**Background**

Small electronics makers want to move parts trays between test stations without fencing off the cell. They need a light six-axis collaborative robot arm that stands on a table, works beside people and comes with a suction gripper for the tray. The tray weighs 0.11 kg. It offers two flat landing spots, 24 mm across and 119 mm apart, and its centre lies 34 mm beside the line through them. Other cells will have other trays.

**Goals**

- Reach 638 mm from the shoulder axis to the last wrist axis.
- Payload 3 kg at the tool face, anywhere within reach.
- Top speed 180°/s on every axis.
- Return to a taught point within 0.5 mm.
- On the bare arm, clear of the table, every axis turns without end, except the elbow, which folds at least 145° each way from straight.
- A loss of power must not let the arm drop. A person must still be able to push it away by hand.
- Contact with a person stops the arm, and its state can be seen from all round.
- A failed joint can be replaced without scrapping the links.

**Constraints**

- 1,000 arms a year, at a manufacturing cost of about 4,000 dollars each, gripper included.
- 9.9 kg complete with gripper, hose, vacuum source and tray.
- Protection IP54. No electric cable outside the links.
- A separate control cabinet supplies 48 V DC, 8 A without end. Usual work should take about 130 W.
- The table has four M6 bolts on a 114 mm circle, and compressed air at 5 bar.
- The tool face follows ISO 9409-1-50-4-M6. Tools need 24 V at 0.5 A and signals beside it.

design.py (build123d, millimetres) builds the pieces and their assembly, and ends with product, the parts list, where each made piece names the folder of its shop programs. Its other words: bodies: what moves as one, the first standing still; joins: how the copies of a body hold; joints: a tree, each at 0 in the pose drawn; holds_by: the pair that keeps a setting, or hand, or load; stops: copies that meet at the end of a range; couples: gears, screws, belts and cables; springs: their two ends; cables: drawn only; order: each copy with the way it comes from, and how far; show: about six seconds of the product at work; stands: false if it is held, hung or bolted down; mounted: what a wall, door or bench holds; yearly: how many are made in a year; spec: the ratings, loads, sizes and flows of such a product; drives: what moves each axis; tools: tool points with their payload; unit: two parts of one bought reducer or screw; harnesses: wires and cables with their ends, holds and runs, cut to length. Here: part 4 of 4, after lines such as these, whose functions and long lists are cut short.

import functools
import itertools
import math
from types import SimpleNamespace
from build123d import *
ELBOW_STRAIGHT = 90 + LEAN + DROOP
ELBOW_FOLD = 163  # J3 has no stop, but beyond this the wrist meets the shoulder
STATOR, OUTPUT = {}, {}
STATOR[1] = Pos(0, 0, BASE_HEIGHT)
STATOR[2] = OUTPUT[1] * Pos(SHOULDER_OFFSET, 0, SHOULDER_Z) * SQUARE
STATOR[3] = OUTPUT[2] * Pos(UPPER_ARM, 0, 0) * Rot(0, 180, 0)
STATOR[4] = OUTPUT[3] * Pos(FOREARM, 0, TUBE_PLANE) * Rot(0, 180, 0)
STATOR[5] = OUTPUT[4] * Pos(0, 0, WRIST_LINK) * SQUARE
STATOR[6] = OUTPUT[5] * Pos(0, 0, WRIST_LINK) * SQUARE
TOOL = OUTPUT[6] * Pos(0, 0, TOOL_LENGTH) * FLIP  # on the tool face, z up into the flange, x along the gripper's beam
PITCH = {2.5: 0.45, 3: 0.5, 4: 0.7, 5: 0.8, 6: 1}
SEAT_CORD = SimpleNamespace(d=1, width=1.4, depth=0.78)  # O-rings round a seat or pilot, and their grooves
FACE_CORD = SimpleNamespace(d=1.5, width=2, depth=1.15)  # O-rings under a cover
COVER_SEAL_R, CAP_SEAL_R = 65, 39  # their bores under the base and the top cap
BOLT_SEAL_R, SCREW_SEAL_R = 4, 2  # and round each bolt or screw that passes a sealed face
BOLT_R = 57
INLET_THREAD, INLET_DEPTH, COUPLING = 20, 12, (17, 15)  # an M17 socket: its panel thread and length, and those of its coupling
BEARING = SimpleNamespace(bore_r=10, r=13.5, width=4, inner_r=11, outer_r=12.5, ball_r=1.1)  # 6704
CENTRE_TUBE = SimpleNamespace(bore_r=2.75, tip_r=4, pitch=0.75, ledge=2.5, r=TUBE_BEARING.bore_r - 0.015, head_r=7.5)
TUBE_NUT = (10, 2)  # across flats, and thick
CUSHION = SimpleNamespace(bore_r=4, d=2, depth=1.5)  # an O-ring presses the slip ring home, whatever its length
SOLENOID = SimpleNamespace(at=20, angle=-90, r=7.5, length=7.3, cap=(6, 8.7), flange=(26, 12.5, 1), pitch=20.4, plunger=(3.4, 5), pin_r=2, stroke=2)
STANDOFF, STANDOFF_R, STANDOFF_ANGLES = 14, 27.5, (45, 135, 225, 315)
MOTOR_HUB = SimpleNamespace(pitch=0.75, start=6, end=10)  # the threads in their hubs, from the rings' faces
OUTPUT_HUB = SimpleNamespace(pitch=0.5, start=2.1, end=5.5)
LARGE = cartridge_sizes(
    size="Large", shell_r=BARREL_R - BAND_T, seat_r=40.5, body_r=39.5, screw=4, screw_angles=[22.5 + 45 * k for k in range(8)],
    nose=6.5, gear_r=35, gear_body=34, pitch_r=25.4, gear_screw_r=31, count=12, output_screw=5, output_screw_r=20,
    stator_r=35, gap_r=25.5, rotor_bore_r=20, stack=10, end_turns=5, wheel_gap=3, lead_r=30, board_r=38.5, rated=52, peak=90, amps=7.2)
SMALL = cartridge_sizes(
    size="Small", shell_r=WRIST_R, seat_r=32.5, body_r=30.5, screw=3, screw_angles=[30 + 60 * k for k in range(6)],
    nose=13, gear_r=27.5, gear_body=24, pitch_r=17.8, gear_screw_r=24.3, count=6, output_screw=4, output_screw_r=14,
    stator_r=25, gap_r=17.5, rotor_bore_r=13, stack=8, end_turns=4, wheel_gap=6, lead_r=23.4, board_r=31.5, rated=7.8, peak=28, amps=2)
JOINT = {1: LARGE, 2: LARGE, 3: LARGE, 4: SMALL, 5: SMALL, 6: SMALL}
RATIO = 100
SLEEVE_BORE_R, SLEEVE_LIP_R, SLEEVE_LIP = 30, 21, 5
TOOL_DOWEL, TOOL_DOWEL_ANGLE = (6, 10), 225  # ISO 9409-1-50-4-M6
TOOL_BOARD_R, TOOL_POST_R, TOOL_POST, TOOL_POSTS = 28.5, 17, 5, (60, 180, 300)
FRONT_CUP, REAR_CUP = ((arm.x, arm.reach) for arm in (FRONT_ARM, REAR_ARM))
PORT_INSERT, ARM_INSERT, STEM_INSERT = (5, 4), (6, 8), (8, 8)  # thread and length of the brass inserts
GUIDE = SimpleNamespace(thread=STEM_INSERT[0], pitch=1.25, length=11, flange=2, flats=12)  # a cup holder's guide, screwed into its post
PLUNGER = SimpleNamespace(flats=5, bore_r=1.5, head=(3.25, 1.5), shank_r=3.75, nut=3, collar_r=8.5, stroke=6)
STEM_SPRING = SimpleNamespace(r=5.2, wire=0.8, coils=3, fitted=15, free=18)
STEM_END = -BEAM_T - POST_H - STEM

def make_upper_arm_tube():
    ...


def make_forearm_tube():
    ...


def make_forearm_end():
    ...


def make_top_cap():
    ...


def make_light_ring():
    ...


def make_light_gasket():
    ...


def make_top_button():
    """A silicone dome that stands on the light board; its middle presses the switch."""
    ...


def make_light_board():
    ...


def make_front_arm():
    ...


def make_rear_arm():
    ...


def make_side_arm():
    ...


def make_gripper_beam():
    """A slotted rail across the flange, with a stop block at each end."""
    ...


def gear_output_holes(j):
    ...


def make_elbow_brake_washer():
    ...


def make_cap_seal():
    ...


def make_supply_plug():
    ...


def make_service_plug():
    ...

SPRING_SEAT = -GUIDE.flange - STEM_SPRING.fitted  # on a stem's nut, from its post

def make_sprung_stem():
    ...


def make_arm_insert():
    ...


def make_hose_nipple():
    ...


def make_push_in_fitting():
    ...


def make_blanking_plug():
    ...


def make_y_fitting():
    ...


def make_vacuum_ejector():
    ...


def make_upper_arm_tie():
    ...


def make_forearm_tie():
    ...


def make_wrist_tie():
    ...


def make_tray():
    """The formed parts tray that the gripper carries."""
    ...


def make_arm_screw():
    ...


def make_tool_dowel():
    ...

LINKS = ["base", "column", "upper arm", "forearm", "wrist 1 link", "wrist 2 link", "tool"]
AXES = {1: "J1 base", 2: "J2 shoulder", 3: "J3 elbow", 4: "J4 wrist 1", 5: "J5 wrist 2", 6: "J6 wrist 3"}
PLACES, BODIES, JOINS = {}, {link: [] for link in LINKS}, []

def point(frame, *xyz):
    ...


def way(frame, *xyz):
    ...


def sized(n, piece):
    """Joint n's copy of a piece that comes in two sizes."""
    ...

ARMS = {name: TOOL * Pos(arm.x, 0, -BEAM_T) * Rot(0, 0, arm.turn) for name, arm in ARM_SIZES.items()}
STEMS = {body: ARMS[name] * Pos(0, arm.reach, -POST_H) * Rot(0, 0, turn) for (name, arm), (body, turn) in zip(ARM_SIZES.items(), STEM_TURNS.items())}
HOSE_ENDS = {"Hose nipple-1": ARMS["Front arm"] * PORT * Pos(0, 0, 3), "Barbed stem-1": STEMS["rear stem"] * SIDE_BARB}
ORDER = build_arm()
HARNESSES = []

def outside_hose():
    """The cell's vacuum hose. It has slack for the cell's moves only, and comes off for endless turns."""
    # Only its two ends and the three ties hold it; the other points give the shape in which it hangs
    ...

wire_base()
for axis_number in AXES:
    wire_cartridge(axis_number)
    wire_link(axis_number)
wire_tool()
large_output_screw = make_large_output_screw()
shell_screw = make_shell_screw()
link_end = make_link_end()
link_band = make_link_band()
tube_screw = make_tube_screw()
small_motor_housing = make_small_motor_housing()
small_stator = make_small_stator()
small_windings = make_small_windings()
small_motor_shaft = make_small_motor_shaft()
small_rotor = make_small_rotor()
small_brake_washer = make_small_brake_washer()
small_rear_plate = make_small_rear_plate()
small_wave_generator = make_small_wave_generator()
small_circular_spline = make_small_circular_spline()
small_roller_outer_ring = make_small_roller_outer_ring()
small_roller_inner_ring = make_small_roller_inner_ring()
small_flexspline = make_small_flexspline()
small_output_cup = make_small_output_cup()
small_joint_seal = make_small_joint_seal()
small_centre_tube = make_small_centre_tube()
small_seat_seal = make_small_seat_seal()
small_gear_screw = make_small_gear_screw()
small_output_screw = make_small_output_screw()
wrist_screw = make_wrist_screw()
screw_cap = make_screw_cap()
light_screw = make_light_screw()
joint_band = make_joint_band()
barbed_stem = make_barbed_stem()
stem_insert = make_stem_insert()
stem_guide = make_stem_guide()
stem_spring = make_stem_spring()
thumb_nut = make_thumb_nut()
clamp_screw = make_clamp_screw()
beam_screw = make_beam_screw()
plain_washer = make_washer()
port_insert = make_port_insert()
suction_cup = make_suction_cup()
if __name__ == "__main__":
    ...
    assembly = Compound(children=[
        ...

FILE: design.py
        *[at * large_output_screw for at in PLACES["Large output screw"]],  # Large output screw
        *[at * shell_screw for at in PLACES["Shell screw"]],  # Shell screw
        *[at * link_end for at in PLACES["Link end"]],  # Link end
        PLACES["Upper arm tube"][0] * make_upper_arm_tube(),  # Upper arm tube-1
        *[at * link_band for at in PLACES["Link band"]],  # Link band
        *[at * tube_screw for at in PLACES["Tube screw"]],  # Tube screw
        PLACES["Elbow brake washer"][0] * make_elbow_brake_washer(),  # Elbow brake washer-1
        PLACES["Forearm tube"][0] * make_forearm_tube(),  # Forearm tube-1
        PLACES["Forearm end"][0] * make_forearm_end(),  # Forearm end-1
        *[at * small_motor_housing for at in PLACES["Small motor housing"]],  # Small motor housing
        *[at * small_stator for at in PLACES["Small stator"]],  # Small stator
        *[at * small_windings for at in PLACES["Small windings"]],  # Small windings
        *[at * small_motor_shaft for at in PLACES["Small motor shaft"]],  # Small motor shaft
        *[at * small_rotor for at in PLACES["Small rotor"]],  # Small rotor
        *[at * small_brake_washer for at in PLACES["Small brake washer"]],  # Small brake washer
        *[at * small_rear_plate for at in PLACES["Small rear plate"]],  # Small rear plate
        *[at * small_wave_generator for at in PLACES["Small wave generator"]],  # Small wave generator
        *[at * small_circular_spline for at in PLACES["Small circular spline"]],  # Small circular spline
        *[at * small_roller_outer_ring for at in PLACES["Small roller outer ring"]],  # Small roller outer ring
        *[at * small_roller_inner_ring for at in PLACES["Small roller inner ring"]],  # Small roller inner ring
        *[at * small_flexspline for at in PLACES["Small flexspline"]],  # Small flexspline
        *[at * small_output_cup for at in PLACES["Small output cup"]],  # Small output cup
        *[at * small_joint_seal for at in PLACES["Small joint seal"]],  # Small joint seal
        *[at * small_centre_tube for at in PLACES["Small centre tube"]],  # Small centre tube
        *[at * small_seat_seal for at in PLACES["Small seat seal"]],  # Small seat seal
        *[at * small_gear_screw for at in PLACES["Small gear screw"]],  # Small gear screw
        *[at * small_output_screw for at in PLACES["Small output screw"]],  # Small output screw
        *[at * wrist_screw for at in PLACES["Wrist screw"]],  # Wrist screw
        *[at * screw_cap for at in PLACES["Screw cap"]],  # Screw cap
        PLACES["Top cap"][0] * make_top_cap(),  # Top cap-1
        PLACES["Light ring"][0] * make_light_ring(),  # Light ring-1
        PLACES["Top button"][0] * make_top_button(),  # Top button-1
        PLACES["Light board"][0] * make_light_board(),  # Light board-1
        PLACES["Service plug"][0] * make_service_plug(),  # Service plug-1
        PLACES["Cap seal"][0] * make_cap_seal(),  # Cap seal-1
        PLACES["Light gasket"][0] * make_light_gasket(),  # Light gasket-1
        *[at * light_screw for at in PLACES["Light screw"]],  # Light screw
        *[at * joint_band for at in PLACES["Joint band"]],  # Joint band
        PLACES["Upper arm tie"][0] * make_upper_arm_tie(),  # Upper arm tie-1
        PLACES["Forearm tie"][0] * make_forearm_tie(),  # Forearm tie-1
        PLACES["Wrist tie"][0] * make_wrist_tie(),  # Wrist tie-1
        PLACES["Supply plug"][0] * make_supply_plug(),  # Supply plug-1
        PLACES["Vacuum ejector"][0] * make_vacuum_ejector(),  # Vacuum ejector-1
        PLACES["Gripper beam"][0] * make_gripper_beam(),  # Gripper beam-1
        PLACES["Tool dowel"][0] * make_tool_dowel(),  # Tool dowel-1
        PLACES["Front arm"][0] * make_front_arm(),  # Front arm-1
        PLACES["Rear arm"][0] * make_rear_arm(),  # Rear arm-1
        PLACES["Side arm"][0] * make_side_arm(),  # Side arm-1
        *[at * thumb_nut for at in PLACES["Thumb nut"]],  # Thumb nut
        PLACES["Sprung stem"][0] * make_sprung_stem(),  # Sprung stem-1
        *[at * barbed_stem for at in PLACES["Barbed stem"]],  # Barbed stem
        PLACES["Arm insert"][0] * make_arm_insert(),  # Arm insert-1
        *[at * stem_insert for at in PLACES["Stem insert"]],  # Stem insert
        *[at * stem_guide for at in PLACES["Stem guide"]],  # Stem guide
        *[at * stem_spring for at in PLACES["Stem spring"]],  # Stem spring
        *[at * port_insert for at in PLACES["Port insert"]],  # Port insert
        *[at * suction_cup for at in PLACES["Suction cup"]],  # Suction cup
        PLACES["Hose nipple"][0] * make_hose_nipple(),  # Hose nipple-1
        PLACES["Y fitting"][0] * make_y_fitting(),  # Y fitting-1
        PLACES["Push in fitting"][0] * make_push_in_fitting(),  # Push in fitting-1
        PLACES["Blanking plug"][0] * make_blanking_plug(),  # Blanking plug-1
        PLACES["Tray"][0] * make_tray(),  # Tray-1
        *[at * plain_washer for at in PLACES["Washer"]],  # Washer
        *[at * beam_screw for at in PLACES["Beam screw"]],  # Beam screw
        PLACES["Arm screw"][0] * make_arm_screw(),  # Arm screw-1
        *[at * clamp_screw for at in PLACES["Clamp screw"]],  # Clamp screw
    ])


def made(material, finish, *names):
    return {name: {"folder": name.lower().replace(" ", "_"), "material": material, "finish": finish} for name in names}


def bought(name, material, finish, grams, **more):
    return {"bought": name, "material": material, "finish": finish, "grams": grams, **more}


def thread(male, d, pitch, z0, z1, x=0, y=0):
    return {"male": male, "d": d, "pitch": pitch, "from": [x, y, z0], "to": [x, y, z1]}


def bought_o_ring(bore_r, cord):
    return {"bought": f"ORING {2 * bore_r:g}x{cord.d}"}


def drive_units(j, gear, gear_grams, motor, motor_grams, seal_grams):
    """The bought gear unit, motor and seals of one size of cartridge."""
    taps = gear_output_holes(j)
    threads = [thread(False, taps.thread, taps.pitch, j.gear_length, j.gear_length - taps.length, *point(p, 0, 0, 0)[:2]) for p in taps.places]
    return {f"{j.size} circular spline": bought(gear, "ductile iron", "grey steel", gear_grams[0]),
            f"{j.size} roller outer ring": bought(gear, "bearing steel", "grey steel", gear_grams[1]),
            f"{j.size} roller inner ring": bought(gear, "bearing steel", "bright steel", gear_grams[2], threads=threads),
            f"{j.size} flexspline": bought(gear, "alloy steel", "bright steel", gear_grams[3]),
            f"{j.size} wave generator": bought(gear, "bearing steel", "bright steel", gear_grams[4]),
            f"{j.size} stator": bought(motor, "laminated silicon steel", "steel", motor_grams[0]),
            f"{j.size} windings": bought(motor, "copper, potted", "copper", motor_grams[1]),
            f"{j.size} rotor": bought(motor, "steel ring with neodymium magnets", "nickel", motor_grams[2]),
            f"{j.size} joint seal": bought(f"rotary shaft seal {2 * j.seal.bore_r:g} x {2 * j.seal.r:g} x {j.seal.width}, low-friction lip without spring, nbr", "rubber NBR", "black rubber", seal_grams),
            f"{j.size} seat seal": bought_o_ring(j.seal_r - SEAT_CORD.d, SEAT_CORD)}


WHITE, GREY = "#f1f1ec paint", "#85878a rubber"
BALL_BEARING = "thin section ball bearing 6704-2RS, 20 x 27 x 4"
SMALL_BEARING = "thin section ball bearing 6700-2RS, 10 x 15 x 4"
BRAKE = "flanged pot pull solenoid 15 x 8.7 with a hardened 4 mm pin, 96 ohm, 12 V 1.5 W without end, 48 V for 0.1 s, stroke 2, spring return 0.4 to 0.6 N"
CAPSULE = "slip ring capsule 12.5 x 26, 18 rings as six circuits (3 x 10 A, 3 x 2 A) with one lead each, leads to order, 100 V, spindle with two flats"
HOLDER = (f"sprung suction cup holder, non-rotating, M{GUIDE.thread}, stroke {PLUNGER.stroke}, with its spring of 1.05 N/mm, {STEM_SPRING.free} mm free; "
          "fed from above, or by a side barb for a 4 mm bore")
SUPPLY = "circular connector M17, 6 pins + PE on its screened shell, 14 A, IP67, panel socket M20 x 1.5 with leads, and angled plug"

product = {
    "name": "LM3 six-axis collaborative robot arm with a suction gripper",
    "yearly": 1000,
    "pieces": {
        **made("aluminium A356", WHITE, "Base", "Column", "Link end", "Forearm end", "Wrist shell"),
        **made("aluminium 6063-T6", WHITE, "Upper arm tube", "Forearm tube"),
        **made("aluminium 6061-T6", WHITE, "Tool sleeve"),
        **made("aluminium 6061-T6", "anodised aluminium", "Tool flange"),
        **made("aluminium 6061-T6", "aluminium", *[f"{size} {piece}" for size in ("Large", "Small") for piece in ("output cup", "rear plate", "centre tube")]),
        **made("aluminium 6061-T6", "hard anodised aluminium", "Large motor housing", "Small motor housing"),
        **made("aluminium 7075-T6", "hard anodised aluminium", "Large motor shaft", "Small motor shaft"),
        **made("aluminium 6063-T6", "aluminium", "Heat block"),
        **made("aluminium 5052-H32", "aluminium", "Base cover"),
        **made("steel C45", "blackened steel", "Brake wheel"),
        **made("stainless steel 304", "stainless steel", "Friction ring", "Bearing retainer"),
        **made("foam", "white foam", "Light gasket"),  # closed cells
        **made("silicone", GREY, "Joint band", "Link band"),
        **made("silicone", "#62625e rubber", "Top button"),
        **made("PC-ABS", "#f1f1ec plastic", "Top cap"),
        **made("PC", "#b9a2ff plastic", "Light ring"),
        **made("PA12", "black plastic", "Gripper beam", *ARMS),  # each cell has a gripper of its own, so these are printed
        **made("FR4", "green", "Drive board", "Wrist drive board", "Light board", "Tool board", "Inlet board"),
        **drive_units(LARGE, "strain wave reducer, high-torque hollow cup unit 20 with crossed roller bearing, 100 to 1, 52 N m at 2000 rpm, 64 N m mean load, "
                      "107 N m peak, 191 N m momentary, 91 N m tilting", (120, 250, 185, 36, 74),
                      "frameless torque motor 70 x 10, bore 40, 0.75 N m, 48 V, with a 10k NTC in its winding", (89, 103, 72), 4.5),
        **drive_units(SMALL, "strain wave reducer, hollow cup unit 14 with crossed roller bearing, 100 to 1, 7.8 N m", (65, 115, 70, 18, 32),
                      "frameless torque motor 50 x 8, bore 26, 0.25 N m, 48 V, with a 10k NTC in its winding", (40, 45, 33), 3.6),
        "Bearing inner ring": bought(BALL_BEARING, "bearing steel", "bright steel", 2.2),
        "Bearing outer ring": bought(BALL_BEARING, "bearing steel", "bright steel", 3.5),
        "Tube bearing inner ring": bought(SMALL_BEARING, "bearing steel", "bright steel", 0.7),
        "Tube bearing outer ring": bought(SMALL_BEARING, "bearing steel", "bright steel", 1.2),
        "Preload washer": bought("wave spring washer for bearing 6704, 26.4 x 23.6 x 0.25, 1.7 free, 30 N", "spring steel", "bright steel", 0.3, flexible=True),
        # The clutches slip at 74 N m in J1 and J2, 42 in J3 and 14 in the wrist: 1.6 times the load on them or more, and under the gears' peaks.
        "Brake lining": bought("dry friction lining, ring 30 x 23 x 0.8, friction 0.35 on steel", "resin-bonded aramid", "brown", 0.45),
        "Large brake washer": bought("wave spring washer 28 x 22.4 x 0.4, 2.6 free, 80 N at 1.2", "spring steel", "bright steel", 0.7, flexible=True),
        "Elbow brake washer": bought("wave spring washer 28 x 22.4 x 0.3, 3 free, 45 N at 1.2", "spring steel", "bright steel", 0.5, flexible=True),
        "Small brake washer": bought("wave spring washer 28 x 22.4 x 0.25, 2.4 free, 15 N at 1.2", "spring steel", "bright steel", 0.45, flexible=True),
        "Circlip": bought("shaft circlip DIN 471 22 x 1.2, groove 21 x 1.3", "spring steel", "blackened steel", 1.5, flexible=True),
        "Wave generator circlip": bought("shaft circlip DIN 471 15 x 1, groove 14.3 x 1.1", "spring steel", "blackened steel", 0.7, flexible=True),
        "Seat key": bought("parallel key DIN6885 A 2 x 2 x 8, steel C45", "steel C45", "bright steel", 0.24),
        "Tube nut": bought("thin panel nut M8x0.75, hexagon 10, 2 thick, brass", "brass", "nickel", 0.7,
                           threads=[thread(False, 2 * CENTRE_TUBE.tip_r, CENTRE_TUBE.pitch, 0, TUBE_NUT[1])]),
        "Flange seal": bought_o_ring(SLEEVE_LIP_R - SEAT_CORD.d, SEAT_CORD),
        "Cover seal": bought_o_ring(COVER_SEAL_R, FACE_CORD),
        "Cap seal": bought_o_ring(CAP_SEAL_R, FACE_CORD),
        "Bolt seal": bought_o_ring(BOLT_SEAL_R, FACE_CORD),
        "Screw seal": bought_o_ring(SCREW_SEAL_R, FACE_CORD),
        "Slip ring cushion": bought_o_ring(CUSHION.bore_r, CUSHION),
        "Encoder shim": bought("pack of shim rings 8 x 10, 0.1 to 0.5 each, steel", "spring steel", "bright steel", 0.2),
        "Thermal pad": bought("thermal gap pad 36 x 7 x 1.5, 6 W/mK, insulating, very soft, tacky on one side", "silicone", GREY, 1.2),
        "Brake bush": bought("hardened drill bush DIN 179 A 4 x 7 x 8", "hardened steel", "bright steel", 1.6),
        "Earth screw": bought("socket screw M4 x 8 with a captive toothed washer, zinc steel", "steel", "zinc steel", 1.9, threads=[thread(True, 4, PITCH[4], 0, -8)]),
        "Brake resistor": bought("wirewound braking resistor in an aluminium housing, 12 ohm, 50 W, 250 W for 5 s, with a 90 C thermostat in series and two leads", "aluminium", "#c9a640 paint", 32),
        "Lip seal": bought("rotary shaft seal 17 x 23 x 3, nbr", "rubber NBR", "black rubber", 1.3),
        "Brake solenoid": bought(BRAKE, "steel", "zinc steel", 9),
        "Brake pin": bought(BRAKE, "hardened steel", "bright steel", 2.4),
        "Motor encoder ring": bought("magnetic nonius encoder ring 44.5, 32 and 31 pole pairs, 19 bits, on a steel hub M20 x 0.75", "steel with ferrite rubber", "dark grey", 22,
                                     threads=[thread(False, 2 * BEARING.bore_r, MOTOR_HUB.pitch, MOTOR_HUB.start, MOTOR_HUB.end)]),
        "Output encoder ring": bought("magnetic nonius encoder ring 24.5, 16 and 15 pole pairs, 18 bits, on a steel hub M15 x 0.5", "steel with ferrite rubber", "dark grey", 7,
                                      threads=[thread(False, 2 * CENTRE_TUBE.head_r, OUTPUT_HUB.pitch, OUTPUT_HUB.start, OUTPUT_HUB.end)]),
        "Slip ring barrel": bought(CAPSULE, "PBT", "black plastic", 6),
        "Slip ring spindle": bought(CAPSULE, "PBT with gold-plated rings", "gold", 3),
        "Supply socket": bought(SUPPLY, "brass", "nickel", 38, threads=[thread(True, INLET_THREAD, 1.5, 0, -INLET_DEPTH), thread(True, COUPLING[0], 1, 4, COUPLING[1])]),
        "Supply plug": bought(SUPPLY, "zinc", "nickel", 65, threads=[thread(False, COUPLING[0], 1, 4.5, COUPLING[1])]),
        "Tool socket": bought("circular connector M8 A, 8 pins, panel, front mount, 30 V, 1.5 A, with leads", "brass", "nickel", 6, threads=[thread(True, 10, 0.75, 0, -8)]),
        "Side key": bought("sealed silicone key switch 13 x 12 with leads, 24 V, 50 mA", "silicone", GREY, 0.6),
        "Service plug": bought("silicone blanking plug 13 x 12 for a 5 mm hole", "silicone", GREY, 0.4),
        "Stem guide": bought(HOLDER, "brass", "nickel", 4.6, threads=[thread(True, GUIDE.thread, GUIDE.pitch, 0, GUIDE.length)]),
        "Stem spring": bought(HOLDER, "stainless spring steel 301", "stainless steel", 0.6),
        "Sprung stem": bought(HOLDER, "brass", "nickel", 22),
        "Barbed stem": bought(HOLDER, "brass", "nickel", 24),
        "Port insert": {"bought": "INSERT M{}x{}".format(*PORT_INSERT)},
        "Arm insert": {"bought": "INSERT M{}x{}".format(*ARM_INSERT)},
        "Stem insert": {"bought": "INSERT M{}x{}".format(*STEM_INSERT)},
        "Suction cup": bought("bellows suction cup 16 mm, 1.5 folds, 7 N", "rubber NBR", "black rubber", 0.6),
        "Hose nipple": bought("hose nipple M5 for 6 x 4 tube", "brass", "nickel", 1.5, threads=[thread(True, 5, 0.8, 0, -5)]),
        "Push in fitting": bought("push-in pneumatic fitting M5, 4 mm tube, straight, 10 bar", "brass", "nickel", 5, threads=[thread(True, 5, 0.8, 0, -4)]),
        "Blanking plug": bought("push-in blanking plug, 4 mm", "PBT", "black plastic", 0.8),
        "Y fitting": bought("push-in Y connector, 6 mm tube", "PBT", "black plastic", 6),
        "Vacuum ejector": bought("venturi vacuum ejector with silencer, 6 mm tube, fed from below at 5 bar", "PA6", "#b4b4ae plastic", 45),
        "Thumb nut": bought("round thumb nut M6, 18 x 6", "aluminium", "#c8714a paint", 4, threads=[thread(False, 6, 1, 0, 6)]),
        **{tie: bought("cable tie 3.6 x 300, nylon, 180 N", "pa66", "black plastic", 1.2, flexible=True) for tie in ("Upper arm tie", "Forearm tie", "Wrist tie")},
        "Tray": bought("formed antistatic parts tray", "PS", "black plastic", 110, prop=True),
        "Standoff": bought("male-female hexagon standoff M2.5 x 14 + 6, 5 across flats, brass", "brass", "brass", 2.6,
                           threads=[thread(True, 2.5, 0.45, 0, -6), thread(False, 2.5, 0.45, STANDOFF, STANDOFF - 5.5)]),
        "Short standoff": bought("male-female hexagon standoff M2.5 x 5 + 4, 5 across flats, brass", "brass", "brass", 0.9,
                                 threads=[thread(True, 2.5, 0.45, 0, -4), thread(False, 2.5, 0.45, TOOL_POST, 1)]),
        "Clinch standoff": {"bought": "STANDOFF M3x8"},
        "Clinch stud": {"bought": "STUD M3x8"},
        "Resistor nut": {"bought": "ISO4032 M3"},
        "Dowel": bought("hardened dowel pin 3 m6 x 8, steel, ISO 8734", "hardened steel", "bright steel", 0.44),
        "Tool dowel": {"bought": "ISO2338 {}x{}".format(*TOOL_DOWEL)},
        "Shell screw": {"bought": "ISO10642 M4x8"},
        "Tube screw": {"bought": "ISO10642 M3x8"},
        "Wrist screw": {"bought": "ISO10642 M3x8"},
        "Screw cap": bought("cover cap 6.5 for a 2 mm hexagon socket, white", "LDPE", "#f1f1ec plastic", 0.04),
        "Large gear screw": {"bought": "ISO4762 M3x40"},
        "Small gear screw": {"bought": "ISO4762 M3x30"},
        "Large output screw": {"bought": "ISO4762 M5x10"},  # at 7 kN each, the eight carry 134 N m by friction
        "Small output screw": {"bought": "ISO10642 M4x10"},
        "Cover screw": {"bought": "ISO10642 M3x10"},
        "Heat block screw": {"bought": "ISO7380 M3x10"},
        "Board screw": {"bought": "ISO7380 M2.5x6"},
        "Light screw": {"bought": "ISO7380 M2.5x8"},
        "Tool board screw": {"bought": "ISO7380 M2.5x5"},
        "Inlet board screw": {"bought": "ISO7380 M3x6"},
        "Flange screw": {"bought": "ISO4762 M3x10"},
        "Washer": {"bought": "ISO7089 M6"},
        "Beam screw": {"bought": "ISO4762 M6x16"},
        "Arm screw": {"bought": "ISO4762 M6x20"},
        "Clamp screw": {"bought": "ISO4762 M6x35", "finish": "zinc steel"},
    },
    "bodies": BODIES,
    "joins": JOINS,
    # Every cartridge turns without end, over its slip ring; only the elbow is limited, by the arm itself.
    "joints": [{"name": name, "type": "hinge", "on": LINKS[n - 1], "moves": body, "at": point(STATOR[n], 0, 0, 0), "axis": way(STATOR[n], 0, 0, 1),
                **({"range": [ELBOW_STRAIGHT - ELBOW_FOLD, ELBOW_STRAIGHT + ELBOW_FOLD]} if name == AXES[3] else {})}
               for n in AXES for name, body in ((AXES[n], LINKS[n]), (f"J{n} motor", f"J{n} rotor"))]
    # Under an overload a brake wheel slips on its linings, between the two sprung friction rings.
    + [{"name": f"J{n} brake clutch", "type": "hinge", "on": f"J{n} rotor", "moves": f"J{n} brake wheel", "at": point(STATOR[n], 0, 0, JOINT[n].wheel_z),
        "axis": way(STATOR[n], 0, 0, 1), "holds_by": [f"Friction ring-{2 * n}", f"Brake lining-{2 * n}"]} for n in AXES]
    + [{"name": f"J{n} brake", "type": "slide", "on": LINKS[n - 1], "moves": f"J{n} brake pin", "at": point(PLACES["Brake pin"][n - 1], 0, 0, 0),
        "axis": way(STATOR[n], 0, 0, 1), "range": [0, SOLENOID.stroke], "holds_by": [f"Brake solenoid-{n}", f"Brake pin-{n}"]} for n in AXES]
    # A cup's stem gives way against its spring when the gripper sets down on a tray; while it carries one, the stem hangs on its stop.
    + [{"name": f"{body} stroke", "type": "slide", "on": "tool", "moves": body, "at": point(post, 0, 0, 0), "axis": way(post, 0, 0, 1), "range": [0, PLUNGER.stroke]}
       for body, post in STEMS.items()],
    "stops": [{"joint": f"J{n} brake", "at": end, "between": [f"Brake pin-{n}", f"Brake {piece}-{n}"]}
              for n in AXES for end, piece in ((0, "solenoid"), (SOLENOID.stroke, "bush"))]
    + [{"joint": f"{body} stroke", "at": end, "between": [BODIES[body][0], f"Stem guide-{k}"]} for k, body in enumerate(STEMS, 1) for end in (0, PLUNGER.stroke)],
    "springs": [{"copy": f"Stem spring-{k}", "from": ["tool", point(post, 0, 0, -GUIDE.flange)], "to": [body, point(post, 0, 0, SPRING_SEAT)]}
                for k, (body, post) in enumerate(STEMS.items(), 1)],
    "couples": [{"follows": f"J{n} motor", "drive": AXES[n], "ratio": -RATIO, "between": [sized(n, "wave generator"), sized(n, "flexspline")], "unit": True} for n in AXES],
    # The ratings are the gears', at a mean speed of 120 degrees a second; the large motor's 0.75 N m gives 56 N m through 100 to 1 at 75%.
    # The large joints' peak is held under the tilting moment that J1's bearing takes.
    "drives": [{"joint": AXES[n], "by": [sized(n, "stator"), sized(n, "rotor")], "rated": JOINT[n].rated, "peak": JOINT[n].peak, "speed": 180, "brake": True} for n in AXES],
    "tools": [{"on": "Tool flange-1", "at": point(TOOL, 0, 0, 0), "payload_kg": 3}],
    "harnesses": HARNESSES,
    "cables": [outside_hose()],
    "order": ORDER,
    "show": [{"light": True, "seconds": 0.3},
             {"move": {AXES[2]: 25, AXES[3]: -5, AXES[4]: -21}, "seconds": 1},
             {"move": {AXES[2]: 5, AXES[3]: 25, AXES[4]: 29}, "seconds": 0.9},
             {"move": {AXES[1]: -60, AXES[5]: 20, AXES[6]: -40}, "seconds": 1},
             {"move": {AXES[1]: 120, AXES[5]: 0, AXES[6]: -70}, "seconds": 1.8},
             {"move": {AXES[2]: 30, AXES[3]: 40, AXES[4]: 19}, "seconds": 0.7},
             {"move": {axis: 0 for axis in AXES.values()}, "seconds": 1.4}],
    "stands": False,
    # Four M6 bolts of the table's hold the base; the ejector sits in a hole in it.
    "mounted": ["Base-1", "Vacuum ejector-1"],
    "spec": {"grams": 9900, "volts": 48, "watts": 130, "ip": 54, "mates": [["Tool flange-1", "PCD 50"], ["Base-1", f"PCD {2 * BOLT_R}"]],
             # 0.6 bar below the room's pressure
             "flows": [{"of": "air", "bar": 0.6, "in": point(TOOL, *cup, STEM_END + 1), "out": point(port, 0, 0, -1), "bore": 2}
                       for cup, port in zip((FRONT_CUP, REAR_CUP), HOSE_ENDS.values())]},
}
